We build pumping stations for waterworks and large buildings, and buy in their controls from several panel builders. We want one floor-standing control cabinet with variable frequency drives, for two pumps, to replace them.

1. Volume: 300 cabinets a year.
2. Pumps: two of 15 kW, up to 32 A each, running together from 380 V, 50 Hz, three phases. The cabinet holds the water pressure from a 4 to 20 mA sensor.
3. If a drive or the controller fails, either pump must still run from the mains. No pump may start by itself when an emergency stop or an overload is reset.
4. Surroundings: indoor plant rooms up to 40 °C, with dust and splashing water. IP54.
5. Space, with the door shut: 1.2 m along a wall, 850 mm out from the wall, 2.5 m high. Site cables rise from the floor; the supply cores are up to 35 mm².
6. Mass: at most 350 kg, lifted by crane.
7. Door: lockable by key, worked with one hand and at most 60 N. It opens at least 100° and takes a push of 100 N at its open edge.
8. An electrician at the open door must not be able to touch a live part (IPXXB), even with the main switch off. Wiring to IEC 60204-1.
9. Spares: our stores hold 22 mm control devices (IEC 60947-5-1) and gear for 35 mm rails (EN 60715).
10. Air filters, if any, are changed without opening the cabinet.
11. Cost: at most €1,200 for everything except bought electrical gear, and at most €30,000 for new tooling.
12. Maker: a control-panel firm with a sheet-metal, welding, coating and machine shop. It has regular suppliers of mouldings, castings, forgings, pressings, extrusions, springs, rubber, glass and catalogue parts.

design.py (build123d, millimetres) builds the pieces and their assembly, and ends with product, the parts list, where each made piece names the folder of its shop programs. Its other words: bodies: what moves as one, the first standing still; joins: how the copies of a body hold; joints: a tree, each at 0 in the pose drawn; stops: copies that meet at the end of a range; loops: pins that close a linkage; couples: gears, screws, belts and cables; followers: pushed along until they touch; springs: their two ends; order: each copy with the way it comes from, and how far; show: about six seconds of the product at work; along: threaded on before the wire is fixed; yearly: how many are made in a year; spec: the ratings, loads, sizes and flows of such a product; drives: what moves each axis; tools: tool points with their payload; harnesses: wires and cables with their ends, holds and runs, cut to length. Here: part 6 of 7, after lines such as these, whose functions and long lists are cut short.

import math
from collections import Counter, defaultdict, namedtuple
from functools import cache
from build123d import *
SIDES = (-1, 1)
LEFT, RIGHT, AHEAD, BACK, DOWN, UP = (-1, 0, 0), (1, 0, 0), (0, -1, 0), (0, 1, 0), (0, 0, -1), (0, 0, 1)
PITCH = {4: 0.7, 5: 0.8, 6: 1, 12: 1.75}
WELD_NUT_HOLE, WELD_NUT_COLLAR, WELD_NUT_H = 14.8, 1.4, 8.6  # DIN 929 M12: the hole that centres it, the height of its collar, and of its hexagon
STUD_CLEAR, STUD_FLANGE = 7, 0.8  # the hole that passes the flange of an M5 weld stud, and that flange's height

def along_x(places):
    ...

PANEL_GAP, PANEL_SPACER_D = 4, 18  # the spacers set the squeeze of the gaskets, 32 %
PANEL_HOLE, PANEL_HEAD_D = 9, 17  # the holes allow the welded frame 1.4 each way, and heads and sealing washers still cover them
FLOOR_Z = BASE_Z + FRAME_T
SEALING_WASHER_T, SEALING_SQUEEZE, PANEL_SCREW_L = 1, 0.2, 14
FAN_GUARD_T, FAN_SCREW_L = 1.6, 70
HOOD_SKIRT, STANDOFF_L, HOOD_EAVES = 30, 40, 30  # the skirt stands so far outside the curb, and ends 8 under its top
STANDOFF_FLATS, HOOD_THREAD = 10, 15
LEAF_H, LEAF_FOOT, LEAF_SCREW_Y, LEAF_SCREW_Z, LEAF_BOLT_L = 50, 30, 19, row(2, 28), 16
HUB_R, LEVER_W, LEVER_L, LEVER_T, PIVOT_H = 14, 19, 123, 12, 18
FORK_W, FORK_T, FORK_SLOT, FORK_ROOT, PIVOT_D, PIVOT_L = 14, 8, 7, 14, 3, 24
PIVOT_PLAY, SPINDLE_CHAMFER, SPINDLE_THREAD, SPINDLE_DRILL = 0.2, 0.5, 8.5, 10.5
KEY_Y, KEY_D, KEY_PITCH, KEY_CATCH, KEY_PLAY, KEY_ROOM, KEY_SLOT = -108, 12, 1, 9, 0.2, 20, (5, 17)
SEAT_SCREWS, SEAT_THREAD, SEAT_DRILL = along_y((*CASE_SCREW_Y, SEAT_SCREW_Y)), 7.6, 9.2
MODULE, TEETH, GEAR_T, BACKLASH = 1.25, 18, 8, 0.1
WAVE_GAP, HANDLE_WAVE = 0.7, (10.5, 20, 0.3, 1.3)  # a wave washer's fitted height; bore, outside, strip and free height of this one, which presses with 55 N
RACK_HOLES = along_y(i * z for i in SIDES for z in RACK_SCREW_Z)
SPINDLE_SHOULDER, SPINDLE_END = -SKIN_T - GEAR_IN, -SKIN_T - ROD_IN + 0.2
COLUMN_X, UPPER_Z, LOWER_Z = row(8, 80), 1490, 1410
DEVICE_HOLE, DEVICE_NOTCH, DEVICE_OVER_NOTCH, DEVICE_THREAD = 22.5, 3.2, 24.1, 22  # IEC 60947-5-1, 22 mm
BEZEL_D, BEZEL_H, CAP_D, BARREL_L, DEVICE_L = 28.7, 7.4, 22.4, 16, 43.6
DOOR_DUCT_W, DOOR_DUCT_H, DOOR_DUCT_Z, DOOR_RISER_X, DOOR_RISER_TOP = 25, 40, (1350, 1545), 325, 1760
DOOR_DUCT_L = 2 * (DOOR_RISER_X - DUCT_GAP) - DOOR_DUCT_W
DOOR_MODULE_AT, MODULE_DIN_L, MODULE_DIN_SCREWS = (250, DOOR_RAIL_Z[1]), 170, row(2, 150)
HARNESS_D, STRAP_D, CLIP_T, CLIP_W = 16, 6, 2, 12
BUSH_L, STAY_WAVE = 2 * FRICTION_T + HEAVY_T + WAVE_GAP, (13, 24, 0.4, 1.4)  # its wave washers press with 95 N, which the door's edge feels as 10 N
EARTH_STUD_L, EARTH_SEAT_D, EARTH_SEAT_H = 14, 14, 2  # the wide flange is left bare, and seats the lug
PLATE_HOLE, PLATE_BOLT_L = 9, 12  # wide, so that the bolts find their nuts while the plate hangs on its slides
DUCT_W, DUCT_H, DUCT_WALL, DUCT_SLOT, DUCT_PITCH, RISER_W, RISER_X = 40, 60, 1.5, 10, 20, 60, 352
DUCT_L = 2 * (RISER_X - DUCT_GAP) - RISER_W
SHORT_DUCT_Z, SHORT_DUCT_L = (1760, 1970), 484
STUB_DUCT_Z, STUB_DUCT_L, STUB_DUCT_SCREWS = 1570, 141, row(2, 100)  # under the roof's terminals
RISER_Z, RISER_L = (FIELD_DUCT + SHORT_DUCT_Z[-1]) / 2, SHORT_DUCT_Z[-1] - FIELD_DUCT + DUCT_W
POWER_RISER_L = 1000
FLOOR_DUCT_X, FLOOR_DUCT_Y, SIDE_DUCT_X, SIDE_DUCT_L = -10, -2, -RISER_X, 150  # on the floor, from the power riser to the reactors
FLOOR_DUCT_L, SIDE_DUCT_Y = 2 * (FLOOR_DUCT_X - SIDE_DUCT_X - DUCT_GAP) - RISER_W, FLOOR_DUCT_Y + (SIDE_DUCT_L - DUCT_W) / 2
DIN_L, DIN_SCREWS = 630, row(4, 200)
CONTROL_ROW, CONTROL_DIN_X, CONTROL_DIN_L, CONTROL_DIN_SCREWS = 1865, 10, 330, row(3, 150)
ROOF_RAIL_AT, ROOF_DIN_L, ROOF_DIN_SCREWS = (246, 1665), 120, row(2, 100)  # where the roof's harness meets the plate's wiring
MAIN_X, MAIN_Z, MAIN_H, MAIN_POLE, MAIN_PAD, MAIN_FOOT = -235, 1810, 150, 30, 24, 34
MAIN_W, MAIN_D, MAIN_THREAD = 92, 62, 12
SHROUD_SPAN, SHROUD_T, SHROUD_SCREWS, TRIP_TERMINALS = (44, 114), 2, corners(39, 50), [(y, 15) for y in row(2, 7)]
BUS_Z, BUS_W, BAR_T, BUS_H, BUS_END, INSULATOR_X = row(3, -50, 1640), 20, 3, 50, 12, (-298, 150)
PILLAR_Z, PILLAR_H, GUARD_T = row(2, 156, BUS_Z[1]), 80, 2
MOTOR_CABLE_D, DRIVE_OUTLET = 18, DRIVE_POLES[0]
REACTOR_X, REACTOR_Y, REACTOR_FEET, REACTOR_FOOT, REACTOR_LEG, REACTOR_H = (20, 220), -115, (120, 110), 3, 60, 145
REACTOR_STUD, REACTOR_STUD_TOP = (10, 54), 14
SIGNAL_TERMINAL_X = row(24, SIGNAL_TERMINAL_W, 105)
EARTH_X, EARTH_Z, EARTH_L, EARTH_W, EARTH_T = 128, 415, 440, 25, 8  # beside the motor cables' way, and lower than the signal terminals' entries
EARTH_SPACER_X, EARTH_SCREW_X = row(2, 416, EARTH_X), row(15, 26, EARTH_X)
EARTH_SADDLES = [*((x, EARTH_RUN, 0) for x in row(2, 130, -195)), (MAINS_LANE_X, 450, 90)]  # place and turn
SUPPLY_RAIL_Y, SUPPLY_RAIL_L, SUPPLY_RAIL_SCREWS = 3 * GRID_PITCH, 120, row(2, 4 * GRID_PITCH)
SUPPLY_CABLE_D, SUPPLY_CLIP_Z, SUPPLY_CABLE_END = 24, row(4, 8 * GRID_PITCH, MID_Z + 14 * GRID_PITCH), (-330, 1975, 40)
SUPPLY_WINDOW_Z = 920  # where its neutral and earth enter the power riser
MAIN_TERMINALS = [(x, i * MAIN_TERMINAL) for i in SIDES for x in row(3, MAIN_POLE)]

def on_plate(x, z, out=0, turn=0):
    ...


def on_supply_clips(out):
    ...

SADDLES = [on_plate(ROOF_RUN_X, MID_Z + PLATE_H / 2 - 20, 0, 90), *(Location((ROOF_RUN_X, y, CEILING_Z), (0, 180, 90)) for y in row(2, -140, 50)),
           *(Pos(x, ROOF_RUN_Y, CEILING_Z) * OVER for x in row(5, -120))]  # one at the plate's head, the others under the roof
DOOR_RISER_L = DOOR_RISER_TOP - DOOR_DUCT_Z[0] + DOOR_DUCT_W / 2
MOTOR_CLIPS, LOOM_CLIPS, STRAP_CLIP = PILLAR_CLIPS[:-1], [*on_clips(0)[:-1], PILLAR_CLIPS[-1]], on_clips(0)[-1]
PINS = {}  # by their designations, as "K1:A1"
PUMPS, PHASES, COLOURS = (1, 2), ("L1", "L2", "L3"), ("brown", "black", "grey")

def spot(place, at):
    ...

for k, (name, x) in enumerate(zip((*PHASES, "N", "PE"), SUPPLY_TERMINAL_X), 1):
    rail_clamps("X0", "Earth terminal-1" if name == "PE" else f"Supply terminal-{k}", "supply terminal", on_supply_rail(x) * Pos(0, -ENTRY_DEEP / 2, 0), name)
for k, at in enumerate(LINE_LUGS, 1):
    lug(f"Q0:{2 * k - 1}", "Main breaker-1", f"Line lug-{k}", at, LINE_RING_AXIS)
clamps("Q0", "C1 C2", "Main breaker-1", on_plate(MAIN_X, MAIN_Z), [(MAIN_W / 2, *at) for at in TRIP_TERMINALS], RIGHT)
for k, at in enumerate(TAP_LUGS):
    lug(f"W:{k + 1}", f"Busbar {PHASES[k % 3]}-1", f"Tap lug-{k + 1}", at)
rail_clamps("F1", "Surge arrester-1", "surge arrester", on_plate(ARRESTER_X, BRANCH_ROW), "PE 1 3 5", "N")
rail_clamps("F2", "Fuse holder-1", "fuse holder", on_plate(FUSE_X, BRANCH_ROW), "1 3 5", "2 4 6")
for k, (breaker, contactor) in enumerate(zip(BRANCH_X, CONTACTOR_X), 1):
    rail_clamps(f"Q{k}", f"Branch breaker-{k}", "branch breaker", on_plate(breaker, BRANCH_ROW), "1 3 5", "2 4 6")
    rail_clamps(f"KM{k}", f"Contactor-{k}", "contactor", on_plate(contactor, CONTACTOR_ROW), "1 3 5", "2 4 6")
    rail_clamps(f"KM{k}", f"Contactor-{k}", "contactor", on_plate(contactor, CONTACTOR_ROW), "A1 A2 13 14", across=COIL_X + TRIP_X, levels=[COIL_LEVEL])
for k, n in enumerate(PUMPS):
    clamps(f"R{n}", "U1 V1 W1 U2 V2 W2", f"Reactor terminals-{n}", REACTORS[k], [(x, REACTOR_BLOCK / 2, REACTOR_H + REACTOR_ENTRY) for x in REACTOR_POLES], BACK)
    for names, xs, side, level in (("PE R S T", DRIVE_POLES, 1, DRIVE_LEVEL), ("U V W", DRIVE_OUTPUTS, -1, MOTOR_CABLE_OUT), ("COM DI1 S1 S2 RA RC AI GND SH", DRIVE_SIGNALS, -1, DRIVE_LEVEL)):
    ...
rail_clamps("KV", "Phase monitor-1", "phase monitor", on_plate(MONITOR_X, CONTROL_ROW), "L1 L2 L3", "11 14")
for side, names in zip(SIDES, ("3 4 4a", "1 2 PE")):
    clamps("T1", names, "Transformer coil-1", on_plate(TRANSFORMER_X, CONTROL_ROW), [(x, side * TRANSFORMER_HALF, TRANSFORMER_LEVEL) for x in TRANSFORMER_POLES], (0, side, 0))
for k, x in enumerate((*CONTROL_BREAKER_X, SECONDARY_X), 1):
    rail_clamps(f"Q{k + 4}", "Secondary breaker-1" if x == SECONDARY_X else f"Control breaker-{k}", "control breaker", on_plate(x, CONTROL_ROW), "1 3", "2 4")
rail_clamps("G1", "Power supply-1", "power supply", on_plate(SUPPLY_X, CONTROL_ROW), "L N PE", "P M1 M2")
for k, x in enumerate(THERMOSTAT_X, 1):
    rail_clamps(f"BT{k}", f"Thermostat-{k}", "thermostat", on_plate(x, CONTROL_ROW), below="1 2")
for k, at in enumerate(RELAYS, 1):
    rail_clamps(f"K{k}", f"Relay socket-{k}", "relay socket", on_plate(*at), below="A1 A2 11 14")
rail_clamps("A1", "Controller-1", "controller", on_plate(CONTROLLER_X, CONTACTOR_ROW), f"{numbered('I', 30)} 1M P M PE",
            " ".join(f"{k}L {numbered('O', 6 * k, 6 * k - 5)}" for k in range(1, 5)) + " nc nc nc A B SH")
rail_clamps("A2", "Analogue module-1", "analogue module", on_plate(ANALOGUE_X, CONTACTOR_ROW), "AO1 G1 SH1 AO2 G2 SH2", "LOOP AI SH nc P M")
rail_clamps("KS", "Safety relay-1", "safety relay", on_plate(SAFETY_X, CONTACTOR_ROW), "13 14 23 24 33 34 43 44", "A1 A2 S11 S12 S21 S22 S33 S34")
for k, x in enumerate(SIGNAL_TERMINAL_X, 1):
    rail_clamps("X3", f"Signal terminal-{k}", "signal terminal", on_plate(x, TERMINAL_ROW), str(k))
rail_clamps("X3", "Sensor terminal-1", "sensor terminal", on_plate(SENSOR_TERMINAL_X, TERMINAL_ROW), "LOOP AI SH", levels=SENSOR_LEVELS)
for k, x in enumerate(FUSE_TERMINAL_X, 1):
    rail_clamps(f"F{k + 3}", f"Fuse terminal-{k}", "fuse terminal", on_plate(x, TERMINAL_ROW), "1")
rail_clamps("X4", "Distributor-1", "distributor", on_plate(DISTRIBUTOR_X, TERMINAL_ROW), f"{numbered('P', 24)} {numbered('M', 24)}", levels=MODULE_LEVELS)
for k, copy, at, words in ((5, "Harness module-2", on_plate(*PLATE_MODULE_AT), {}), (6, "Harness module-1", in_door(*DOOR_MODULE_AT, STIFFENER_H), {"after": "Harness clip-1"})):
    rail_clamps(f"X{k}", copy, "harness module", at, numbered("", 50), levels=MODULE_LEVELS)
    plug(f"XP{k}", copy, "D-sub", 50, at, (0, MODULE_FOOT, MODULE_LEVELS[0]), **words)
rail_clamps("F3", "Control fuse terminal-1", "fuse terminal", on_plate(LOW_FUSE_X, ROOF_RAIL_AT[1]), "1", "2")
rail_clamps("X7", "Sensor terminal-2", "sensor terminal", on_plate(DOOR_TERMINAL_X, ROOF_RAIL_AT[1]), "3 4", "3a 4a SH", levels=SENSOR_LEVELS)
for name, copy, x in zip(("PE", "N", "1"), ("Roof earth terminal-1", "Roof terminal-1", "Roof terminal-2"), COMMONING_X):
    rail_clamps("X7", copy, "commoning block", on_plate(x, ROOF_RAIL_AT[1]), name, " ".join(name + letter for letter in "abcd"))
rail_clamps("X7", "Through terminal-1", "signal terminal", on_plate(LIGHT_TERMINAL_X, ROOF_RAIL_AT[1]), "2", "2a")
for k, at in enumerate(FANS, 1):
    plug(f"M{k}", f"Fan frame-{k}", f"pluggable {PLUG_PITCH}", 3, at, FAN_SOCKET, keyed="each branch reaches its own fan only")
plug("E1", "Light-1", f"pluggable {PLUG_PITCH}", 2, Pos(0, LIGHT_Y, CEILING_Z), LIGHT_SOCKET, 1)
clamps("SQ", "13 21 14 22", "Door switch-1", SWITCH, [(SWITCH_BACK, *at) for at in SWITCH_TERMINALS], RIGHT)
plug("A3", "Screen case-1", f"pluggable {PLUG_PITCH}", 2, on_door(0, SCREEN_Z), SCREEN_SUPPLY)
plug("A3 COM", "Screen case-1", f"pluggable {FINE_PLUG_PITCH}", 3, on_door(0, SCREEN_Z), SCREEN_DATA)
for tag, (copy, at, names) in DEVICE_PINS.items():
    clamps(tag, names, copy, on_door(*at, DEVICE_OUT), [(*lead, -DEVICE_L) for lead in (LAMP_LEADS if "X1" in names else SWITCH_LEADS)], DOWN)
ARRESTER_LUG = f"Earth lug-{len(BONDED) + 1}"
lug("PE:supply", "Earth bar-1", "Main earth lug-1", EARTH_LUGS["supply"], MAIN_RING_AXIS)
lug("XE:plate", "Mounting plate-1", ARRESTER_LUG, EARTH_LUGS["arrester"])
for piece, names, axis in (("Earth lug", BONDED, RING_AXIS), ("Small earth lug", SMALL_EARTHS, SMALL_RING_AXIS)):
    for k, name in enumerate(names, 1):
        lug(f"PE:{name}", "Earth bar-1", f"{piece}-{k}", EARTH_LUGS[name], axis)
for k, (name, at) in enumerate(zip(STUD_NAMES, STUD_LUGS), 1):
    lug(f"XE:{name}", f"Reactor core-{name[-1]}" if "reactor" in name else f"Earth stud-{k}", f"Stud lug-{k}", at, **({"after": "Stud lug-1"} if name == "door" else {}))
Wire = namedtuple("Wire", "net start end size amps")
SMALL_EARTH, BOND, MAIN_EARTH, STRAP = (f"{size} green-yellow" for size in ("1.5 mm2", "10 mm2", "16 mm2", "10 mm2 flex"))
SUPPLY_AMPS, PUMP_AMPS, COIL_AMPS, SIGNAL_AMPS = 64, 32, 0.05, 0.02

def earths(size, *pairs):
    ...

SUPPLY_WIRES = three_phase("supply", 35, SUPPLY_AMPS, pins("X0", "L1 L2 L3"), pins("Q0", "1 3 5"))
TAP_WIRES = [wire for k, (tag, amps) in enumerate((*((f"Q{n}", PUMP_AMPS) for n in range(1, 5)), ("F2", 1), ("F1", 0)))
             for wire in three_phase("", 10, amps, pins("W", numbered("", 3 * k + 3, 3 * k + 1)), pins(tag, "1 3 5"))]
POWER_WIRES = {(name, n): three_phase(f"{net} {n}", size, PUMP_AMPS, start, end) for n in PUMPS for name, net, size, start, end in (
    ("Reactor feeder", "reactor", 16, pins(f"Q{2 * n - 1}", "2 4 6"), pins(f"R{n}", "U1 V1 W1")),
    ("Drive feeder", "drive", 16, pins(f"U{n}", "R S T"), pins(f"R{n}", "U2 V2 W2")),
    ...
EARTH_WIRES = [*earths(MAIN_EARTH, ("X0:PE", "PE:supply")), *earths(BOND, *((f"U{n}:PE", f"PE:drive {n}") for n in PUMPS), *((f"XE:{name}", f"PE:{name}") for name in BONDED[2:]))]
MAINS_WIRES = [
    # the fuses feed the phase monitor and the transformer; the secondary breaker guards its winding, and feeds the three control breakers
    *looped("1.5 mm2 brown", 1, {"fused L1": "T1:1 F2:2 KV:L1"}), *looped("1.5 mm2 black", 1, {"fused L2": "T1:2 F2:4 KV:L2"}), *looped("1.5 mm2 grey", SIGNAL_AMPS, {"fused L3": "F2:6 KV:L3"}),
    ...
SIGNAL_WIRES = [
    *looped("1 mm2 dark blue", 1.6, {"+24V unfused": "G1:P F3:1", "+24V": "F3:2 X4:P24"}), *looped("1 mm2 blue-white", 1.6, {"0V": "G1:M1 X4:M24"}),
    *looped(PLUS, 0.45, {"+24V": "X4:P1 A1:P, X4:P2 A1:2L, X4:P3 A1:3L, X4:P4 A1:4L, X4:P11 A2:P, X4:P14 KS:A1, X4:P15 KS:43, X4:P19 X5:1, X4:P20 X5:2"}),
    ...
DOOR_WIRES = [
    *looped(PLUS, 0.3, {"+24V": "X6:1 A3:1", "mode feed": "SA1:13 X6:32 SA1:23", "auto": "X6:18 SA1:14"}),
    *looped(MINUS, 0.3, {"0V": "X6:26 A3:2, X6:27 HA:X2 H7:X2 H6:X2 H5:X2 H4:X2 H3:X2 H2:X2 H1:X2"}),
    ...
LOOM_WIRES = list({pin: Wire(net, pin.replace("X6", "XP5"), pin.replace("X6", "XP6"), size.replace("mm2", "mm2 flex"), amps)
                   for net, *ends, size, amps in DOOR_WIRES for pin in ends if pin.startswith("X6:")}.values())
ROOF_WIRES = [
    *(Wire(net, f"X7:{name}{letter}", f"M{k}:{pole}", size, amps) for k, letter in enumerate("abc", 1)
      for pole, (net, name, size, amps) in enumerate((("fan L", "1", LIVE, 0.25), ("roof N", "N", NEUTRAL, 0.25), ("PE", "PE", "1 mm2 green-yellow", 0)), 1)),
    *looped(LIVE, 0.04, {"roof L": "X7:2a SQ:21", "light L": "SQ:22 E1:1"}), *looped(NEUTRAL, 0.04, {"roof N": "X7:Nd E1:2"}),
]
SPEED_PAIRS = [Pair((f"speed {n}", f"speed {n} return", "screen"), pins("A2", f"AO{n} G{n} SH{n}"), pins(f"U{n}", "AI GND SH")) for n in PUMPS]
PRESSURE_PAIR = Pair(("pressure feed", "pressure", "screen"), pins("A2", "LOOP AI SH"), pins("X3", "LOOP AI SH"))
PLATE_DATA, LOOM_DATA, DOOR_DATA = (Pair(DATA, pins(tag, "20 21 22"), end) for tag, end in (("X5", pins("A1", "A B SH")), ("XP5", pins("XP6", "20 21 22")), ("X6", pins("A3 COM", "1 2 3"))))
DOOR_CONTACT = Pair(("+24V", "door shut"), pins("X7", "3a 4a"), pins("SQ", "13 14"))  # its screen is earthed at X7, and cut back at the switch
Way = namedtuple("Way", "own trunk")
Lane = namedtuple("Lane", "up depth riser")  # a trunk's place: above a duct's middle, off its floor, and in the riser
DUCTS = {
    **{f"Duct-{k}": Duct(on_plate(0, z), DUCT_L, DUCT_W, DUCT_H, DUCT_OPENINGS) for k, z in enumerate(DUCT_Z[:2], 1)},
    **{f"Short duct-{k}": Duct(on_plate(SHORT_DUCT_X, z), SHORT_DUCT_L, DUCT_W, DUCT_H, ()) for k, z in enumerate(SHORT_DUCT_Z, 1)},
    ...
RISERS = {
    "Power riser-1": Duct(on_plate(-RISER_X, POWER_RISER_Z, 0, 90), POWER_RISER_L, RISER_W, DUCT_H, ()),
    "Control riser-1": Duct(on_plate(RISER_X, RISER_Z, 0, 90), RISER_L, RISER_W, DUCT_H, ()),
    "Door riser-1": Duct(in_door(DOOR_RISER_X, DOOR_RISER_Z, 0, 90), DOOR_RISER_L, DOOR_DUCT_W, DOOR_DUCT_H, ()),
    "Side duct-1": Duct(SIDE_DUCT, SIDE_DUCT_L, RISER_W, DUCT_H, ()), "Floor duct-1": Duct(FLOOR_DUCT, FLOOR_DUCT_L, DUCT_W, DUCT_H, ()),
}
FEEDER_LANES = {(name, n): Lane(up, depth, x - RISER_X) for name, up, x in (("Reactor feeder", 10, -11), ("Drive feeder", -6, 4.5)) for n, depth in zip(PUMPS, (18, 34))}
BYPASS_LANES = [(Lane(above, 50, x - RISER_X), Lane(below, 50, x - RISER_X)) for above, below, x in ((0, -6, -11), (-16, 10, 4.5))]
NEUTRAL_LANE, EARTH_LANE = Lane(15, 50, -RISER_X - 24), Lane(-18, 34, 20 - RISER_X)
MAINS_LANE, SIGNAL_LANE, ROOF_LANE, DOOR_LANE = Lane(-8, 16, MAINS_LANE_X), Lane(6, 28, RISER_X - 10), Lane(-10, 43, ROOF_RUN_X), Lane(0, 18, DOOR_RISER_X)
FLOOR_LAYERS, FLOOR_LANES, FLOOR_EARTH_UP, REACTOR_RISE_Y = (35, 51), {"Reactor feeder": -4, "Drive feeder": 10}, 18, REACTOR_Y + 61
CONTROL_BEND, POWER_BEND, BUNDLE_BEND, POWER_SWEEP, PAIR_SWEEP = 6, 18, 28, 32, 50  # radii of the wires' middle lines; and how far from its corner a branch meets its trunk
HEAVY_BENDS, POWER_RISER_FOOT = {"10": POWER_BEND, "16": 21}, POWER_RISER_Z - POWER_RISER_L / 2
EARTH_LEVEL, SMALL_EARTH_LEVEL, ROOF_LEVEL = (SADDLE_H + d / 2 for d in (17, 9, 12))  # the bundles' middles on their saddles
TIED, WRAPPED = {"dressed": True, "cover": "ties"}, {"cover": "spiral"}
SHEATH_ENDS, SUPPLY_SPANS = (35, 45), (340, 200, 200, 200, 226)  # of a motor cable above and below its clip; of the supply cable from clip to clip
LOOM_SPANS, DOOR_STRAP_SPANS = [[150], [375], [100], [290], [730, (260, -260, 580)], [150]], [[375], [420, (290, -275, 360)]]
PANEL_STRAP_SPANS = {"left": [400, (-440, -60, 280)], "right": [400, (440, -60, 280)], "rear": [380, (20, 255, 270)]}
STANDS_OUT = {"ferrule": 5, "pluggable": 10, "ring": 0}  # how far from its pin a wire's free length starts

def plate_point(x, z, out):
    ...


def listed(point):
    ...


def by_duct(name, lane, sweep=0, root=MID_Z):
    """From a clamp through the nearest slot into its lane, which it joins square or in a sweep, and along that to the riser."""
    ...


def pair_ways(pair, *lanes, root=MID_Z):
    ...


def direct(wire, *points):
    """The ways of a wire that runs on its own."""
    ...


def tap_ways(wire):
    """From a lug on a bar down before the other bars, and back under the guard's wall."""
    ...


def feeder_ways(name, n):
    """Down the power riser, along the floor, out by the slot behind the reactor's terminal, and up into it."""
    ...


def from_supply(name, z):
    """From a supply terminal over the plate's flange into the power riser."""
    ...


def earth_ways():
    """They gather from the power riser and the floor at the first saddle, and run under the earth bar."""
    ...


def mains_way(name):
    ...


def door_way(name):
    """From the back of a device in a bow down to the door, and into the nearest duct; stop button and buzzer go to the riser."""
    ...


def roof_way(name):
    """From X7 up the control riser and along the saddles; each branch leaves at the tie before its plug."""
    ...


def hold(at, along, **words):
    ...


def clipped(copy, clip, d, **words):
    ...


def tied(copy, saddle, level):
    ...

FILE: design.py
def ends_of(groups):
    """The ends for groups of pins, and each pin's end and name there."""
    ends, named = {}, {}
    for names in groups:
        on, _, out, words, _ = PINS[names[0]]
        tag, kind = names[0].split(":")[0], words["by"].split()[0]
        end = tag + ":" + "/".join(name.split(":")[1] for name in names) if kind in ("ferrule", "ring") else tag
        ends[end] = {"on": on, **words, "at": listed(sum((PINS[name].at for name in names), Vector()) / len(names)), "out": listed(out)}
        named |= {name: (end, "1" if kind == "ring" else name.split(":")[1]) for name in names}
        if kind == "ferrule":
            ends[end]["pins"] = {named[name][1]: listed(PINS[name].at) for name in names}
    return ends, named


def connections(named, wires, pairs=()):
    return {"wires": [[net, ".".join(named[a]), ".".join(named[b]), size, amps] for net, a, b, size, amps in wires],
            "cables": [{"kind": "2x0.25 screened twisted pair", "from": named[start[0]][0], "to": named[end[0]][0],
                        "cores": [[net, named[a][1], named[b][1], colour, SIGNAL_AMPS * (net != "screen")] for net, a, b, colour in zip(nets, start, end, ("white", "brown", "screen"))]}
                       for nets, start, end in pairs]}


def bent(points, radius):
    """The corners of a line through the points; a heavy wire takes each sharp one in two steps."""
    knees = points[:1]
    for point, ahead in zip(points[1:], points[2:]):
        if (point - knees[-1]).cross(ahead - point).length > 1.5 * (ahead - knees[-1]).length:
            knees.append(point)
    line = points[:1]
    for before, knee, ahead in zip(knees, knees[1:], [*knees[2:], points[-1]]):
        u, v = knee - before, ahead - knee
        step = min(0.6 * radius * u.get_angle(v) / 90, 0.42 * u.length, 0.42 * v.length)
        line += [knee - u.normalized() * step, knee + v.normalized() * step] if u.get_angle(v) > 70 and step > 10 else [knee]
    return [*line, points[-1]]

def run(start, line, end, radius, **words):
    """A run along a line, cut to its length with the corners rounded."""
    legs = [b - a for a, b in zip(line, line[1:])]
    turns = [math.radians(u.get_angle(v)) for u, v in zip(legs, legs[1:])]
    length = sum(leg.length for leg in legs) - radius * sum(2 * math.tan(turn / 2) - turn for turn in turns)
    return {"via": [start, round(length), *map(listed, line[1:-1]), end], **words}


def duct_of(points):
    """The duct in which a run lies for most of its way, if any."""
    samples = [a + (b - a) * (k / (b - a).length) for a, b in zip(points, points[1:]) for k in range(1, math.ceil((b - a).length), 4)]
    inside = {}
    for copy, (place, length, width, height, _) in (DUCTS | RISERS).items():
        box = [sorted(span) for span in zip(spot(place, (-length / 2, -width / 2, 0)), spot(place, (length / 2, width / 2, height)))]
        inside[copy] = sum(all(low <= v <= high for v, (low, high) in zip(point, box)) for point in samples)
    return max(inside, key=inside.get) if sum(inside.values()) > 0.55 * len(samples) else None


def harness(name, after, ways, wires=(), pairs=(), holds=(), outside=None):
    """Gathers the ways of its pins into a tree, with a breakout wherever three runs meet and no hold stands. outside: words for the runs from its holds that lie in no duct."""
    groups = defaultdict(list)
    for pin, (own, trunk) in ways.items():
        groups[PINS[pin].on, tuple(map(listed, own)), tuple(map(listed, trunk))].append(pin)
    ends, named = ends_of(groups.values())
    holds = {f"hold {k}": item for k, item in enumerate(holds, 1)}
    stations = {item["at"]: key for key, item in holds.items()} | {end: end for end in ends}
    held = {item["at"] for item in holds.values()}
    knots = {point for _, _, trunk in groups for point in trunk} | held
    tails, stretches = {}, {}
    for end, ((_, own, trunk), (pin, *_)) in zip(ends, groups.items()):
        at, (_, _, out, words, lead) = Vector(ends[end]["at"]), PINS[pin]
        straight = lead + 0.47 * ((Vector((own + trunk)[0]) - at).dot(out) - lead)
        tails[end] = [at + out * STANDS_OUT[words["by"].split()[0]], at + out * straight, *map(Vector, own)]
        line = [end, trunk[0]]
        for a, b in zip(trunk, trunk[1:]):
            line += sorted((p for p in knots if p != a and math.dist(a, p) + math.dist(p, b) < math.dist(a, b) + 0.001), key=lambda p: math.dist(a, p))
        stretches[end] = list(zip(line, line[1:]))
    neighbours = defaultdict(Counter)  # of each point of the tree, with the room that the heavy wires between them need to bend
    for a, b, bend in [*((a, b, HEAVY_BENDS.get(size.split()[0], 0)) for _, a, b, size, _ in wires), *((a[0], b[0], BUNDLE_BEND) for _, a, b in pairs)]:
        there, back = stretches[named[a][0]], stretches[named[b][0]]
        for u, v in (stretch for stretch in there + back if (stretch in there) != (stretch in back)):
            neighbours[u][v] = neighbours[v][u] = min(neighbours[u][v] + bend, BUNDLE_BEND)
    for point, near in neighbours.items():
        if len(near) > 2 and point not in stations:
            stations[point] = f"breakout {len(holds) + 1}"
            holds[stations[point]] = hold(point, (Vector(next(p for p in near if p in knots)) - Vector(point)).normalized())
    runs = []
    for start in stations:
        while neighbours[start]:
            line = [start]
            while len(line) == 1 or line[-1] not in stations:
                point, radius = neighbours[line[-1]].popitem()
                del neighbours[point][line[-1]]
                line.append(point)
            points = bent([*tails.get(start, []), *(Vector(p) for p in line if p in knots), *tails.get(line[-1], [])[::-1]], radius)
            laid = {"dressed": True}
            if (points[-1] - points[0]).length > 4 * DUCT_PITCH:  # a shorter run keeps its shape by itself
                duct = duct_of(points)
                laid = {"in": duct} if duct else outside if outside and {start, line[-1]} & held else laid
            runs.append(run(stations[start], points, stations[line[-1]], radius or CONTROL_BEND, **laid))
    return {"name": name, "after": after, "ends": ends, "holds": holds, "runs": runs, **connections(named, wires, pairs)}


def each_pin(way, wires, pairs=()):
    """The ways of all their pins; those at one end of a pair go together."""
    return {pin: way(pin) for wire in wires for pin in wire[1:3]} | {pin: way(end[1]) for pair in pairs for end in pair[1:] for pin in end}


def hanging(name, after, wires, lengths, holds=(), pairs=(), **words):
    """A harness that hangs free from end to end through its clips; lengths: of each span, with the points that it is led by."""
    ends, named = ends_of([[*(wire[k] for wire in wires), *(pin for pair in pairs for pin in pair[k])] for k in (1, 2)])
    holds, (start, end) = {f"clip {k}": item for k, item in enumerate(holds, 1)}, ends
    via = [item for station, span in zip((start, *holds), lengths) for item in (station, *span)]
    return {"name": name, "after": after, "ends": ends, "holds": holds, "runs": [{"via": [*via, end], **words}], **connections(named, wires, pairs)}


def sheathed(name, after, kind, d, wires, strips, holds, lengths, tail, radius=POWER_BEND):
    """A cable of three cores. Its sheath ends at the strips (place, way); tail gives the points of a core from there to its pin."""
    ends, named = ends_of([[pin] for wire in wires for pin in (wire.start, wire.end)])
    holds = {f"clip {k}": item for k, item in enumerate(holds, 1)}
    runs, cores = [[*(item for pair in zip(("strip 1", *holds), lengths) for item in pair), "strip 2"]], []
    for side, (at, along) in enumerate(strips, 1):
        ends[f"strip {side}"] = hold(at, along, by="strip")
        for k, wire in enumerate(wires, 1):
            pin, end = PINS[wire[side]], named[wire[side]]
            runs.append(run(f"strip {side}", bent([at, *tail(at, pin), pin.at + pin.out * STANDS_OUT[pin.words["by"].split()[0]]], radius), end[0], radius, dressed=True))
            cores.append([wire.net, f"strip {side}.{k}", ".".join(end), wire.size, wire.amps])
    cable = {"kind": kind, "d": d, "from": "strip 1", "to": "strip 2", "cores": [[wire.net, str(k), str(k), colour, wire.amps] for k, (wire, colour) in enumerate(zip(wires, COLOURS), 1)]}
    return {"name": name, "after": after, "ends": ends, "holds": holds, "runs": runs, "wires": cores, "cables": [cable]}


def core_tail(strip, pin):
    """From a cable that points at its terminals, or that runs down before them."""
    knee = pin.at + pin.out * (POWER_BEND + 4)
    return [Vector(strip.X, strip.Y, knee.Z) if abs(strip.Y - knee.Y) > 2 * POWER_BEND else strip - pin.out * 10, knee]


def supply_tail(strip, pin):
    """At the main breaker the cores turn down into the shroud, the farthest uppermost."""
    if pin.on != "Main breaker-1":
        return core_tail(strip, pin)
    return [strip + (10, 0, 0), Vector(pin.at.X, pin.at.Y, strip.Z + (pin.at.X - MAIN_X) / 2)]


def supply_cable():
    """It stays live with the main breaker off, so it is orange and lies in no duct."""
    strips = (PINS["X0:L2"].at + (0, 0, 80), UP), (plate_point(*SUPPLY_CABLE_END), RIGHT)
    clips = [clipped(f"Supply clip-{k}", at, SUPPLY_CABLE_D) for k, at in enumerate(on_supply_clips(0), 1)]
    return sheathed("Supply cable", "Supply clip-1", "3x35 cable, orange", SUPPLY_CABLE_D, SUPPLY_WIRES, strips, clips, SUPPLY_SPANS, supply_tail, BUNDLE_BEND)


def side_duct_mouth(lane, up):
    """Where the ties end that bind a circuit's wires between the ducts."""
    return hold((lane.riser, SIDE_DUCT_Y + SIDE_DUCT_L / 2 - DUCT_PITCH, FLOOR_Z + up), BACK)


def pump_harnesses(n):
    # the screened cables cross the ducts at right angles, 20 before the covers, in steel clips that earth the bared braid to the plate
    for name, k in (("Drive output", n), ("Motor cable", n + 2)):
        clip = clipped(f"Braid clip-{k}", MOTOR_CLIPS[k - 1], MOTOR_CABLE_D)
        strips = [(Vector(clip["at"]) + (0, 0, -i * reach), DOWN) for i, reach in zip(SIDES, SHEATH_ENDS)]
        yield sheathed(f"{name} {n}", clip["by"], "3x10 screened cable", MOTOR_CABLE_D, POWER_WIRES[name, n], strips, [clip], SHEATH_ENDS, core_tail)
    for name in FLOOR_LANES:
        lane = FEEDER_LANES[name, n]
        between = [hold(plate_point(lane.riser, POWER_RISER_FOOT + DUCT_PITCH, lane.depth), UP), side_duct_mouth(lane, FLOOR_LAYERS[n - 1])]
        yield harness(f"{name} {n}", "Earth screw-1", dict(feeder_ways(name, n)), POWER_WIRES[name, n], (), between, TIED)
    wires = POWER_WIRES["Bypass feeder", n]
    ways = {pin: by_duct(pin, lane, POWER_SWEEP) for wire in wires for pin, lane in zip((wire.start, wire.end), BYPASS_LANES[n - 1])}
    yield harness(f"Bypass feeder {n}", "Small earth lug-1", ways, wires)
    wires = POWER_WIRES["Bypass output", n]
    ways = {pin: way for wire in wires for pin, way in direct(wire, *(PINS[end].at + PINS[end].out * POWER_BEND for end in (wire.start, wire.end))).items()}
    yield harness(f"Bypass output {n}", "Small earth lug-1", ways, wires)


def arrester_harnesses():
    earth, neutral = Wire("PE", "XE:plate", "F1:PE", BOND, 0), Wire("N", "X0:N", "F1:N", "10 mm2 light blue", 0)
    yield harness("Arrester earth", ARRESTER_LUG, direct(earth, PINS[earth.start].at - (0, 0, 9), PINS[earth.end].at + (0, 0, 14)), [earth])
    own, trunk = by_duct(neutral.end, NEUTRAL_LANE, POWER_SWEEP)
    yield harness("Arrester neutral", "Earth screw-1", {neutral.start: Way(from_supply(neutral.start, SUPPLY_WINDOW_Z + 8), trunk[-1:]), neutral.end: Way(own, trunk)}, [neutral])


def earth_straps():
    """Door and panels to the frame, with slack for the door to open and for a panel to be stood aside."""
    yield hanging("Door strap", "Stud lug-5", earths(STRAP, ("XE:side rail", "XE:door")), DOOR_STRAP_SPANS, [clipped("Strap clip-1", STRAP_CLIP, STRAP_D)])
    for k, (name, span) in enumerate(PANEL_STRAP_SPANS.items(), 6):
        yield hanging(f"{name.title()} panel strap", f"Stud lug-{k}", earths(STRAP, (f"XE:{name}", f"XE:{name} panel")), [span])


def door_loom():
    clips = [clipped(f"Harness clip-{k}", LOOM_CLIPS[k - 1], HARNESS_D, **({"after": "Harness clip-1"} if k == 1 else {})) for k in range(len(LOOM_CLIPS), 0, -1)]
    return hanging("Door loom", "Harness clip-3", LOOM_WIRES, LOOM_SPANS, clips, [LOOM_DATA], cover="spiral")


*EARTH_TIES, SMALL_EARTH_TIE = (tied(f"Earth saddle-{k}", on_plate(x, z, 0, turn), SMALL_EARTH_LEVEL if turn else EARTH_LEVEL) for k, (x, z, turn) in enumerate(EARTH_SADDLES, 1))
ROOF_TIES = [tied(f"Wire saddle-{k}", at, ROOF_LEVEL) for k, at in enumerate(SADDLES, 1)]
HARNESSES = [
    # on the bench: the plate
    harness("Taps", "Tap lug-1", {pin: way for wire in TAP_WIRES for pin, way in tap_ways(wire).items()}, TAP_WIRES),
    harness("Control 220 V", "Small earth lug-1", each_pin(mains_way, MAINS_WIRES), MAINS_WIRES, holds=[SMALL_EARTH_TIE]),
    harness("Control 24 V", "Small earth lug-1", each_pin(lambda pin: by_duct(pin, SIGNAL_LANE), SIGNAL_WIRES), SIGNAL_WIRES),
    *(harness(name, "Small earth lug-1", pair_ways(pair, Lane(1, depth, RISER_X + 10)), pairs=[pair])
      for name, pair, depth in (("Speed 1", SPEED_PAIRS[0], 39), ("Speed 2", SPEED_PAIRS[1], 47), ("Pressure", PRESSURE_PAIR, 39), ("Plate data", PLATE_DATA, 46))),
    # partly on the bench, partly in the cabinet
    *(item for n in PUMPS for item in pump_harnesses(n)), *arrester_harnesses(),
    # in the cabinet
    harness("Earth", "Main earth lug-1", dict(earth_ways()), EARTH_WIRES, (), [*EARTH_TIES, side_duct_mouth(EARTH_LANE, FLOOR_EARTH_UP)], TIED),
    harness("Roof", "Terminal shroud-1", each_pin(roof_way, ROOF_WIRES, [DOOR_CONTACT]), ROOF_WIRES, [DOOR_CONTACT], ROOF_TIES, WRAPPED),
    supply_cable(), door_loom(), *earth_straps(),
    # on the door, as it hangs open
    harness("Door", "Harness module-1", each_pin(door_way, DOOR_WIRES), DOOR_WIRES),
    harness("Door data", "Harness module-1", pair_ways(DOOR_DATA, *(Lane(up, 30, DOOR_RISER_X + 5) for up in (6, -6)), root=LOWER_Z), pairs=[DOOR_DATA]),
]


# ---------------------------------------------------------------- pieces
DC01, DX51D, COPPER, BRASS, ALUMINIUM, TURNED_STEEL = "steel DC01", "galvanised steel DX51D", "copper ETP", "brass C360", "aluminium 6061-T6", "free-cutting steel 11SMnPb30"
TOUGH_STEEL = "alloy steel 42CrMo4"  # cut as sold, quenched and tempered to 30 HRC
GREY, BLACK, ZINC = "#b6c0bd paint", "#14130f paint", "zinc steel"
DARK, LIGHT, DUCT_GREY, VENT_GREY, EARTH = "#1c1d20 plastic", "#e2e2dc plastic", "#8b9094 plastic", "#b4b8ac plastic", "#9db82a plastic"


def made(material, finish, *names, **words):
    return {name: {"folder": name.lower().replace(" ", "_"), "material": material, "finish": finish, **words} for name in names}


def standard(kind, *names, **words):
    return {name: {"bought": kind, **words} for name in names}


def unit(kind, *parts, **words):
    """A bought unit: the name, finish, material and grams of each of its parts; further words hold for the first."""
    return {name: {"bought": kind, "finish": finish, "material": material, "grams": grams, **(words if k == 0 else {})} for k, (name, finish, material, grams) in enumerate(parts)}


def tapped(d, start, end, at=((0, 0),), pitch=None, male=False):
    return [{"male": male, "d": d, "pitch": pitch or PITCH[d], "from": [x, y, start], "to": [x, y, end]} for x, y in at]


def shank(d, start, end, pitch=None):
    return tapped(d, start, end, pitch=pitch, male=True)


STEEL = {"material": "mild steel S235", "finish": ZINC}
SPRING_STEEL = {"material": "spring steel", "finish": ZINC}
NYLON = {"material": "PA6", "finish": DARK}
PLATED_BRASS = {"material": BRASS, "finish": "nickel"}
DUCT = {"material": "PVC", "finish": DUCT_GREY}
WAVE_WASHER = "wave spring washer {} x {}, two waves, strip {}, free height {}"
BARREL = shank(DEVICE_THREAD, 0, -BARREL_L, 1)

PIECES = {
    **made(DC01, BLACK, "Plinth beam", "Plinth end", "Plinth cover"),
    **made(DC01, GREY, "Sill", "Side sill", "Base", "Floor rail", "Plate slide", "Lock post", "Hinge post", "Rear post", "Side rail", "Roof", "Fan curb"),
    **made("mild steel S235", GREY, "Corner plate", "Stay anchor", "Door stile", "Door rail"),
    **made(DC01, GREY, "Side panel", "Rear panel", "Fan hood", "Door", "Hinge lug"),
    **made(DX51D, ZINC, "Power gland plate", "Signal gland plate", "Plate rail", "Switch bracket", "Mounting plate", "Left hanger", "Right hanger", "Keeper shim"),
    **made(DX51D, ZINC, "Post loom bracket", "Door loom bracket"),
    **made("mild steel S235", ZINC, "Keeper", "Lock rod", "Door stay", "Stay track"),
    **made(TURNED_STEEL, ZINC, "Hinge pin", "Stay bush"),
    **made(TOUGH_STEEL, ZINC, "Lock pinion"),
    **made(TOUGH_STEEL, ZINC, "Handle spindle", threads=tapped(4, SPINDLE_END, SPINDLE_END + SPINDLE_THREAD)),
    **made(TOUGH_STEEL, ZINC, "Lock rack", threads=tapped(4, -GEAR_T, 0, RACK_HOLES)),
    **made(ALUMINIUM, "#bcc3bd paint", "Handle seat", threads=tapped(4, 0, SEAT_THREAD, SEAT_SCREWS)),
    **made(ALUMINIUM, BLACK, "Handle lever", threads=tapped(KEY_D, LEVER_T / 2, -LEVER_T / 2, [(0, KEY_Y)], KEY_PITCH)),
    **made(ALUMINIUM, "aluminium", "Lock case", "Hinge leaf"),
    **made("stainless spring steel 301", "stainless steel", "Lever spring"),
    **made(BRASS, "brass", "Rod guide", "Earth spacer"),
    **made("ABS V0", VENT_GREY, "Vent frame", "Vent louvre"),
    **made("foam", "black foam", "Vent gasket", "Gland plate gasket"),  # closed-cell EPDM
    **made("felt", "#77786f felt", "Filter mat", "Hood filter", "Hood end filter"),  # open polyester filter fleece, class G3
    **made("acrylic", DARK, "Legend plate", "Stop legend plate"),
    **made(COPPER, "tin", "Busbar L1", "Busbar L2", "Busbar L3", "Link L1", "Link L2", "Link L3"),
    **made(COPPER, "tin", "Earth bar", threads=tapped(6, EARTH_T, 0, along_x(EARTH_SCREW_X))),
    **made("PC V0", "clear", "Bar guard", "Slot guard"),

    **standard("ISO7045 M6x10", "Cover screw"),
    **standard("ISO7045 M6x12", "Keeper screw", "Line screw", "Link screw", "Insulator screw", "Busbar screw", "Tap screw", "Earth screw", "Pillar screw"),
    **standard("ISO7045 M6x16", "Feed screw"),
    **standard("ISO7045 M6x20", "Stay screw"),
    **standard("ISO7045 M5x8", "Drive screw", "Transformer screw"),
    **standard("ISO7045 M5x12", "Guard screw"),
    **standard("ISO7045 M4x8", "Seat screw", "Pinion screw", "Duct screw", "DIN rail screw", "Slot guard screw"),
    **standard("ISO7045 M4x10", "Shroud screw", "Rod screw"),
    **standard("ISO7045 M4x14", "Case screw"),
    **standard("ISO7045 M4x25", "Screen screw"),
    **standard("ISO7045 M4x35", "Switch screw"),
    **standard(f"ISO4762 M4x{FAN_SCREW_L}", "Fan screw"),
    **standard("ISO7045 M4x40", "Breaker screw"),
    **standard("TAPPING 5.5x13", "Gland plate screw", "Bracket screw", "Clip screw", "Door rail screw", "Plate rail screw", "Track screw", "Supply rail screw", "Supply clip screw",
               "Loom bracket screw"),
    **standard("ISO4017 M6x12", "Reactor bolt"),
    **standard("ISO4017 M6x25", "Earth bar bolt"),
    **standard("ISO4017 M12x20", "Plinth bolt"),
    **standard("ISO7089 M12", "Plinth washer"),
    **standard("ISO7089 M6", "Gland plate spacer"),
    **standard("CLINCH M4", "Small fixing nut", "Switch nut"),
    **standard("CLINCH M5", "Fixing nut"),
    **standard("CLINCH M6", "Cover nut", "Leaf nut", "Keeper nut", "Plate nut", "Link nut", "Tap nut", "Reactor nut", "Earth bar nut", "Arrester nut", "Stay nut", "Panel nut", "Pillar nut"),
    **standard("STUD M6x15", "Hanger stud"),
    **standard("NYLON M6", "Thrust washer"),
    **standard("NYLON M12", "Friction washer"),
    **standard("DIN6799 5", "Hinge clip"),
    **standard(WAVE_WASHER.format(*HANDLE_WAVE), "Wave washer", **SPRING_STEEL),
    **standard(WAVE_WASHER.format(*STAY_WAVE), "Stay wave washer", **SPRING_STEEL),
    **standard(f"coiled spring pin ISO 8748, {PIVOT_D} x {PIVOT_L}", "Pivot pin", **SPRING_STEEL),
    **standard(f"hexagon standoff M6 x {STANDOFF_L}, tapped at both ends", "Hood standoff", **STEEL, threads=tapped(6, 0, HOOD_THREAD) + tapped(6, STANDOFF_L, STANDOFF_L - HOOD_THREAD)),
    **standard(f"hexagon standoff M6 x {PILLAR_H}, male and female", "Cable pillar", **STEEL, threads=shank(6, 0, -8) + tapped(6, PILLAR_H, PILLAR_H - 12)),
    **standard(f"serrated flange bolt DIN 6921 M6 x {PLATE_BOLT_L}", "Plate bolt", **STEEL, threads=shank(6, 0, -PLATE_BOLT_L)),
    # the leaves' bolts and the keepers' screws pass the posts' walls, and are set with thread sealant
    **standard(f"serrated flange bolt DIN 6921 M6 x {LEAF_BOLT_L}", "Leaf bolt", **STEEL, threads=shank(6, 0, -LEAF_BOLT_L)),
    **standard(f"socket screw M6 x {PANEL_SCREW_L} with a flat head of {PANEL_HEAD_D}", "Panel screw", "Hood screw", **STEEL, threads=shank(6, 0, -PANEL_SCREW_L)),
    **standard(f"self-adhesive nylon spacer washer 6.4 x {PANEL_SPACER_D} x {PANEL_GAP}", "Panel spacer", **NYLON),
    **standard("serrated lock washer DIN 6798 M4", "Seat washer", "Pinion lock washer", "Rod washer", **SPRING_STEEL),
    **standard("serrated lock washer DIN 6798 M5", "Drive washer", "Transformer washer", **SPRING_STEEL),
    **standard("serrated lock washer DIN 6798 M6", "Keeper washer", "Stay lock washer", "Reactor washer", "Pillar washer", **SPRING_STEEL),
    **standard("spring washer DIN 127 M6", "Line washer", "Link washer", "Busbar washer", "Tap washer", "Earth washer", "Earth bar washer", **SPRING_STEEL),
    **standard("large washer ISO 7093, 4.3 x 12", "Pinion washer", **STEEL),
    **standard("large washer ISO 7093, 5.3 x 15", "Guide washer", **STEEL),
    **standard("weld nut DIN 929 M12", "Sill nut", "Eye nut", **STEEL, threads=tapped(12, -WELD_NUT_COLLAR, WELD_NUT_H)),
    **standard("weld stud ISO 13918 M5 x 10", "Door stud", "Light stud", **STEEL, threads=shank(5, STUD_FLANGE, 10)),
    **standard("weld stud ISO 13918 M5 x 25", "Guide stud", **STEEL, threads=shank(5, STUD_FLANGE, 25)),
    **standard("weld stud ISO 13918 M6 x 12", "Hood stud", **STEEL, threads=shank(6, STUD_FLANGE, 12)),
    **standard("earthing weld stud M6 x 14 with wide flange", "Earth stud", **STEEL, threads=shank(6, EARTH_SEAT_H, EARTH_STUD_L)),
    **standard("serrated flange nut M4", "Fan nut", **STEEL, threads=tapped(4, 0, 4)),
    **standard("serrated flange nut DIN 6923 M5", "Door nut", "Light nut", "Guide nut", **STEEL, threads=tapped(5, 0, 5)),
    **standard("serrated flange nut DIN 6923 M6", "Earth nut", "Hanger nut", **STEEL, threads=tapped(6, 0, 6)),
    **standard("lifting eye bolt DIN 580 M12", "Lifting eye", **STEEL, grams=180, threads=shank(12, 0, -20.5)),
    **standard("self-adhesive soft EPDM foam strip 6 x 6, 12 kPa, 5.5 m, joined", "Door gasket", material="foam", finish="black foam"),
    **standard("self-adhesive soft EPDM foam strip 12 x 6, 12 kPa, 5.5 m, joined", "Rear gasket", material="foam", finish="black foam"),
    **standard("self-adhesive soft EPDM foam strip 12 x 6, 12 kPa, 4.7 m, joined", "Side gasket", material="foam", finish="black foam"),
    **standard(f"EPDM sealing washer 6 x {PANEL_HEAD_D} x 1", "Sealing washer", "Hood seal", material="rubber EPDM", finish="black rubber"),
    **standard("EPDM sealing washer 22 x 28 x 1", "Device seal", material="rubber EPDM", finish="black rubber"),

    **standard("cable gland M63 x 1.5 with reducing insert", "Supply gland", **NYLON, threads=shank(63, 0, -12, 1.5)),
    **standard("EMC cable gland M32 x 1.5", "Motor gland", **PLATED_BRASS, threads=shank(32, 0, -12, 1.5)),
    **standard("cable gland M20 x 1.5", "Signal gland", **NYLON, threads=shank(20, 0, -12, 1.5)),
    **standard("lock nut M63 x 1.5", "Supply gland nut", **NYLON, threads=tapped(63, 0, 7, pitch=1.5)),
    **standard("EMC lock nut M32 x 1.5", "Motor gland nut", **PLATED_BRASS, threads=tapped(32, 0, 7, pitch=1.5)),
    **standard("lock nut M20 x 1.5", "Signal gland nut", **NYLON, threads=tapped(20, 0, 7, pitch=1.5)),
    **standard("lock nut M22 x 1", "Device nut", **NYLON, threads=tapped(DEVICE_THREAD, 0, 6, pitch=1)),
    **standard("self-adhesive drawing pocket A4", "Drawing pocket", material="PS", finish=DUCT_GREY),
    **standard(f"P-clip {HARNESS_D}", "Harness clip", **NYLON),
    **standard(f"P-clip {STRAP_D}", "Strap clip", **NYLON),
    **standard(f"P-clip {SUPPLY_CABLE_D}", "Supply clip", **NYLON),
    **standard(f"earthing P-clip {MOTOR_CABLE_D}", "Braid clip", **STEEL),
    **standard("self-adhesive saddle for cable ties, 25 x 25", "Wire saddle", "Earth saddle", **NYLON),
    **standard("crimp ring lug 0.5 to 1.5 mm2, hole 6.4", "Small earth lug", material="copper", finish="tin"),
    **standard("crimp ring lug 10 mm2, hole 6.4", "Tap lug", "Earth lug", "Stud lug", material="copper", finish="tin"),
    **standard("crimp ring lug 16 mm2, hole 6.4", "Main earth lug", material="copper", finish="tin"),
    **standard("crimp ring lug 35 mm2, hole 6.4", "Line lug", material="copper", finish="tin"),
    **standard("long terminal shroud for a moulded case, 3 poles at 30 mm", "Terminal shroud", material="PC V0", finish=DARK),
    **standard("short terminal cover for a moulded case, 3 poles at 30 mm", "Terminal cover", material="PC V0", finish=DARK),
    **standard("standoff insulator 30 x 50, M6", "Insulator", material="BMC", finish="#a8281e plastic", grams=70, threads=tapped(6, 0, 12) + tapped(6, BUS_H, BUS_H - 12)),
    **standard("insulating spacer M5 x 80, male and female", "Guard pillar", **NYLON, threads=shank(5, 0, -8) + tapped(5, PILLAR_H, PILLAR_H - 12)),
    **standard(f"DIN rail 35 x 7.5, {DIN_L} long", "DIN rail", **STEEL),
    **standard(f"DIN rail 35 x 7.5, {CONTROL_DIN_L} long", "Control DIN rail", **STEEL),
    **standard(f"DIN rail 35 x 7.5, {MODULE_DIN_L} long", "Door DIN rail", "Module DIN rail", **STEEL),
    **standard(f"DIN rail 35 x 7.5, {SUPPLY_RAIL_L} long", "Supply DIN rail", **STEEL),
    **standard(f"DIN rail 35 x 7.5, {ROOF_DIN_L} long", "Roof DIN rail", **STEEL),
    **standard(f"slotted wiring duct 40 x 60, {DUCT_L:g} long", "Duct", **DUCT),
    **standard(f"slotted wiring duct 40 x 60, {SHORT_DUCT_L} long", "Short duct", **DUCT),
    **standard(f"slotted wiring duct 40 x 60, {STUB_DUCT_L} long", "Stub duct", **DUCT),
    **standard(f"slotted wiring duct 60 x 60, {DUCT_L:g} long", "Branch duct", **DUCT),
    **standard(f"slotted wiring duct 60 x 60, {POWER_RISER_L} long", "Power riser", **DUCT),
    **standard(f"slotted wiring duct 60 x 60, {RISER_L} long", "Control riser", **DUCT),
    **standard(f"self-adhesive slotted wiring duct 40 x 60, {FLOOR_DUCT_L:g} long", "Floor duct", **DUCT),
    **standard(f"self-adhesive slotted wiring duct 60 x 60, {SIDE_DUCT_L} long", "Side duct", **DUCT),
    **standard(f"self-adhesive slotted wiring duct 25 x 40, {DOOR_DUCT_L:g} long", "Door duct", **DUCT),
    **standard(f"self-adhesive slotted wiring duct 25 x 40, {DOOR_RISER_L} long", "Door riser", **DUCT),
    **standard("duct cover 40", "Duct cover", "Short duct cover", "Stub duct cover", "Floor duct cover", **DUCT),
    **standard("duct cover 60", "Branch duct cover", "Riser cover", "Power riser cover", "Side duct cover", **DUCT),
    **standard("duct cover 25", "Door duct cover", "Door riser cover", **DUCT),
    **standard("panel clamp M4", "Screen clamp", **STEEL, threads=tapped(4, 8, 0)),

    **unit("key cylinder M12 x 1 with cam, quarter turn", ("Key barrel", BLACK, "zinc", 6), ("Key plug", BLACK, "zinc", 6), threads=shank(KEY_D, LEVER_T, 0, KEY_PITCH)),
    **unit("touchscreen 10.1 inch, 24 V 7 W", ("Screen case", "#26292e plastic", "PC-ABS", 900), ("Screen foil", "#8b949c plastic", "PET", 20), ("Screen glass", "#c5d0e0 plastic", "PET", 180),
           ("Screen gasket", "black foam", "foam", 2)),
    **unit("pilot lamp 22 mm, LED 24 V 20 mA", ("Lamp body", DARK, "PA6", 16), ("Green lens", "#17684c plastic", "PC", 4), ("Yellow lens", "#d2a52c plastic", "PC", 4),
           ("White lens", "#d9dcdc plastic", "PC", 4), threads=BARREL),
    **unit("push button switch 22 mm, spring return, 24 V 3 A", ("Button bezel", "chrome", "zinc", 20), ("Button contacts", DARK, "PA6", 12), ("Green cap", "#2f7d63 plastic", "PC", 2),
           ("Red cap", "#a01c34 plastic", "PC", 2), ("Black cap", DARK, "PC", 2), threads=BARREL),
    **unit("selector switch 22 mm, three detents, 24 V 3 A", ("Selector bezel", "chrome", "zinc", 20), ("Selector contacts", DARK, "PA6", 12), ("Selector knob", DARK, "PA6", 6), threads=BARREL),
    **unit("key switch 22 mm, two detents, 24 V 3 A", ("Key switch bezel", "chrome", "zinc", 20), ("Key switch contacts", DARK, "PA6", 12), ("Switch key", "nickel", "zinc", 25), threads=BARREL),
    **unit("flashing buzzer 22 mm, 24 V 20 mA", ("Buzzer body", DARK, "PA6", 20), ("Buzzer lens", "#8a2f3c plastic", "PC", 2), threads=BARREL),
    **unit("emergency stop switch 22 mm, latching, 2 NC, 24 V 3 A", ("Stop body", DARK, "PA6", 30), ("Stop mushroom", "#b8202c plastic", "PC", 15), threads=BARREL),
    **unit("axial fan 160 x 60 with external-rotor motor, 220 V 40 W, 340 m3/h free and 150 Pa shut", ("Fan frame", BLACK, "aluminium A380", 850), ("Fan rotor", DARK, "PBT-GF30", 300)),
    **unit("finger guard 160", ("Fan guard", "chrome", "mild steel S235", 60)),
    **unit("LED cabinet light 220 V 8 W", ("Light", "white plastic", "PC", 250)),
    **unit("plunger limit switch, spring return, 1 NO and 1 NC, 220 V 3 A", ("Door switch", DARK, "PA6", 60), ("Switch plunger", "stainless steel", "stainless steel 304", 10)),
    **unit("moulded-case circuit breaker, 3 poles, 380 V 80 A, lockable toggle switch, shunt trip 220 V", ("Main breaker", LIGHT, "BMC", 1250), ("Main toggle", DARK, "PA6", 15),
           threads=tapped(6, MAIN_PAD, MAIN_PAD - MAIN_THREAD, MAIN_TERMINALS) + tapped(4, MAIN_D, MAIN_D - MAIN_THREAD, SHROUD_SCREWS)),
    **unit("variable frequency drive 380 V 37 A, derated to 32 A at 50 C, for a 15 kW pump", ("Drive heat sink", "aluminium", "aluminium 6063-T6", 2700),
           ("Drive housing", "#33373c plastic", "PC-ABS", 2900), ("Drive keypad", "#9aa3ab plastic", "ABS", 100), ("Drive fan", DARK, "PBT-GF30", 60)),
    **unit("line reactor, 3 phases, 380 V 40 A, 3 %", ("Reactor core", "blackened steel", "electrical steel M400-50A", 6200), ("Reactor coil", "#c9a24a plastic", "copper", 650),
           ("Reactor terminals", DARK, "PA6", 150), threads=tapped(6, REACTOR_FOOT, REACTOR_STUD_TOP, [REACTOR_STUD], male=True)),
    **unit("control transformer 380 V to 220 V, 500 VA", ("Transformer core", "blackened steel", "electrical steel M400-50A", 5300), ("Transformer coil", "#c9a24a plastic", "copper", 1600)),
    **unit("fuse holder, 3 poles, with slow fuses 10 x 38, 380 V 2 A", ("Fuse holder", LIGHT, "PA6", 180)),
    **unit("phase failure and sequence relay 380 V 2 W", ("Phase monitor", LIGHT, "PA6", 100)),
    **unit("surge arrester type 2, 3 poles and neutral, 380 V 40 kA", ("Surge arrester", LIGHT, "PA6", 420)),
    **unit("miniature circuit breaker, 2 poles, 220 V 2 A, curve D", ("Secondary breaker", LIGHT, "PA6", 220)),
    **unit("miniature circuit breaker, 2 poles, 220 V 1 A, curve D", ("Control breaker", LIGHT, "PA6", 220)),
    **unit("miniature circuit breaker, 3 poles, 380 V 40 A at 50 C, curve D", ("Branch breaker", LIGHT, "PA6", 350)),
    **unit("power supply 220 V to 24 V 5 A", ("Power supply", "aluminium", "aluminium 5052-H32", 600)),
    **unit("cabinet thermostat 0 to 60 C, 220 V 10 A", ("Thermostat", LIGHT, "PA6", 40)),
    **unit("plug-in relay with socket, coil 24 V, contacts 220 V 5 A", ("Relay socket", DARK, "PA6", 45), ("Relay", "#d98a2b plastic", "PC", 35)),
    **unit("contactor, 3 poles, 380 V 38 A, 1 NO auxiliary contact, coil 220 V", ("Contactor", "#4a4e54 plastic", "PA6-GF30", 400)),
    **unit("mechanical interlock block with 2 NC contacts, 220 V 3 A", ("Interlock", LIGHT, "PA6", 40)),
    **unit("auxiliary contact block for a contactor's side, 1 NO and 1 NC mirror contact, 24 V 3 A", ("Auxiliary block", LIGHT, "PA6", 40)),
    **unit("thermal overload relay 23 to 32 A, clip-on", ("Overload relay", LIGHT, "PA6-GF30", 150)),
    **unit("programmable controller 24 V 10 W, 30 inputs and 24 relay outputs in four groups", ("Controller", "#4f5f6b plastic", "PC-ABS", 600)),
    **unit("analogue module 24 V 2 W, 4 to 20 mA", ("Analogue module", "#4f5f6b plastic", "PC-ABS", 170)),
    **unit("safety relay, two channels, 24 V 2 W", ("Safety relay", "#e2bd1e plastic", "PA6", 300)),
    **unit("terminal block 35 mm2 with warning cover", ("Supply terminal", DUCT_GREY, "PA6", 58), ("Warning cover", "#e2bd1e plastic", "PA6", 3)),
    **unit("earth terminal block 35 mm2", ("Earth terminal", EARTH, "PA6", 90)),
    **unit("twin terminal block 10 mm2, three clamps", ("Motor terminal", DUCT_GREY, "PA6", 30)),
    **unit("terminal block 2.5 mm2", ("Signal terminal", DUCT_GREY, "PA6", 8)),
    **unit("terminal block 2.5 mm2, red", ("Through terminal", "#b82a20 plastic", "PA6", 8)),
    **unit("commoning terminal block 2.5 mm2, eight clamps", ("Roof terminal", DUCT_GREY, "PA6", 25)),
    **unit("commoning earth terminal block 2.5 mm2, eight clamps", ("Roof earth terminal", EARTH, "PA6", 30)),
    **unit("fuse terminal block with slow fuse 5 x 20, 24 V 2.5 A", ("Control fuse terminal", DARK, "PA6", 16)),
    **unit("fuse terminal block with fuse 5 x 20, 24 V 0.5 A", ("Fuse terminal", DARK, "PA6", 16)),
    **unit("sensor terminal block, two cores and screen", ("Sensor terminal", DUCT_GREY, "PA6", 18)),
    **unit("rail end stop", ("End stop", DARK, "PA6", 9)),
    **unit("terminal module, 50 ways, with D-sub socket", ("Harness module", "#2f7a45 plastic", "PA6", 220)),
    **unit("potential distributor terminal block, 2 x 24 ways", ("Distributor", DUCT_GREY, "PA6", 200)),
}


# ---------------------------------------------------------------- joins
def copies(name, last, first=1):
    return [f"{name}-{k}" for k in range(first, last + 1)]


def each(*counted):
    """Copies of several pieces; a piece with more than one comes as (name, last) or (name, last, first)."""
    return [copy for item in counted for copy in (copies(*item) if isinstance(item, tuple) else copies(item, 1))]


def joined(how, parts, hosts):
    """Shares the parts out evenly, in their order, among the hosts."""
    return [[part, hosts[k * len(hosts) // len(parts)], how] for k, part in enumerate(parts)]


POSTS = each("Lock post", "Hinge post", ("Rear post", 2))
BUSBARS, LINKS = each("Busbar L1", "Busbar L2", "Busbar L3"), each("Link L1", "Link L2", "Link L3")
CAPS = each("Green cap", "Red cap", ("Black cap", 2))
LENSES = each(("Green lens", 4), ("Yellow lens", 2), "White lens")
TERMINALS = each(("Motor terminal", 6), "Sensor terminal", ("Fuse terminal", 2), ("Signal terminal", len(SIGNAL_TERMINAL_X)))
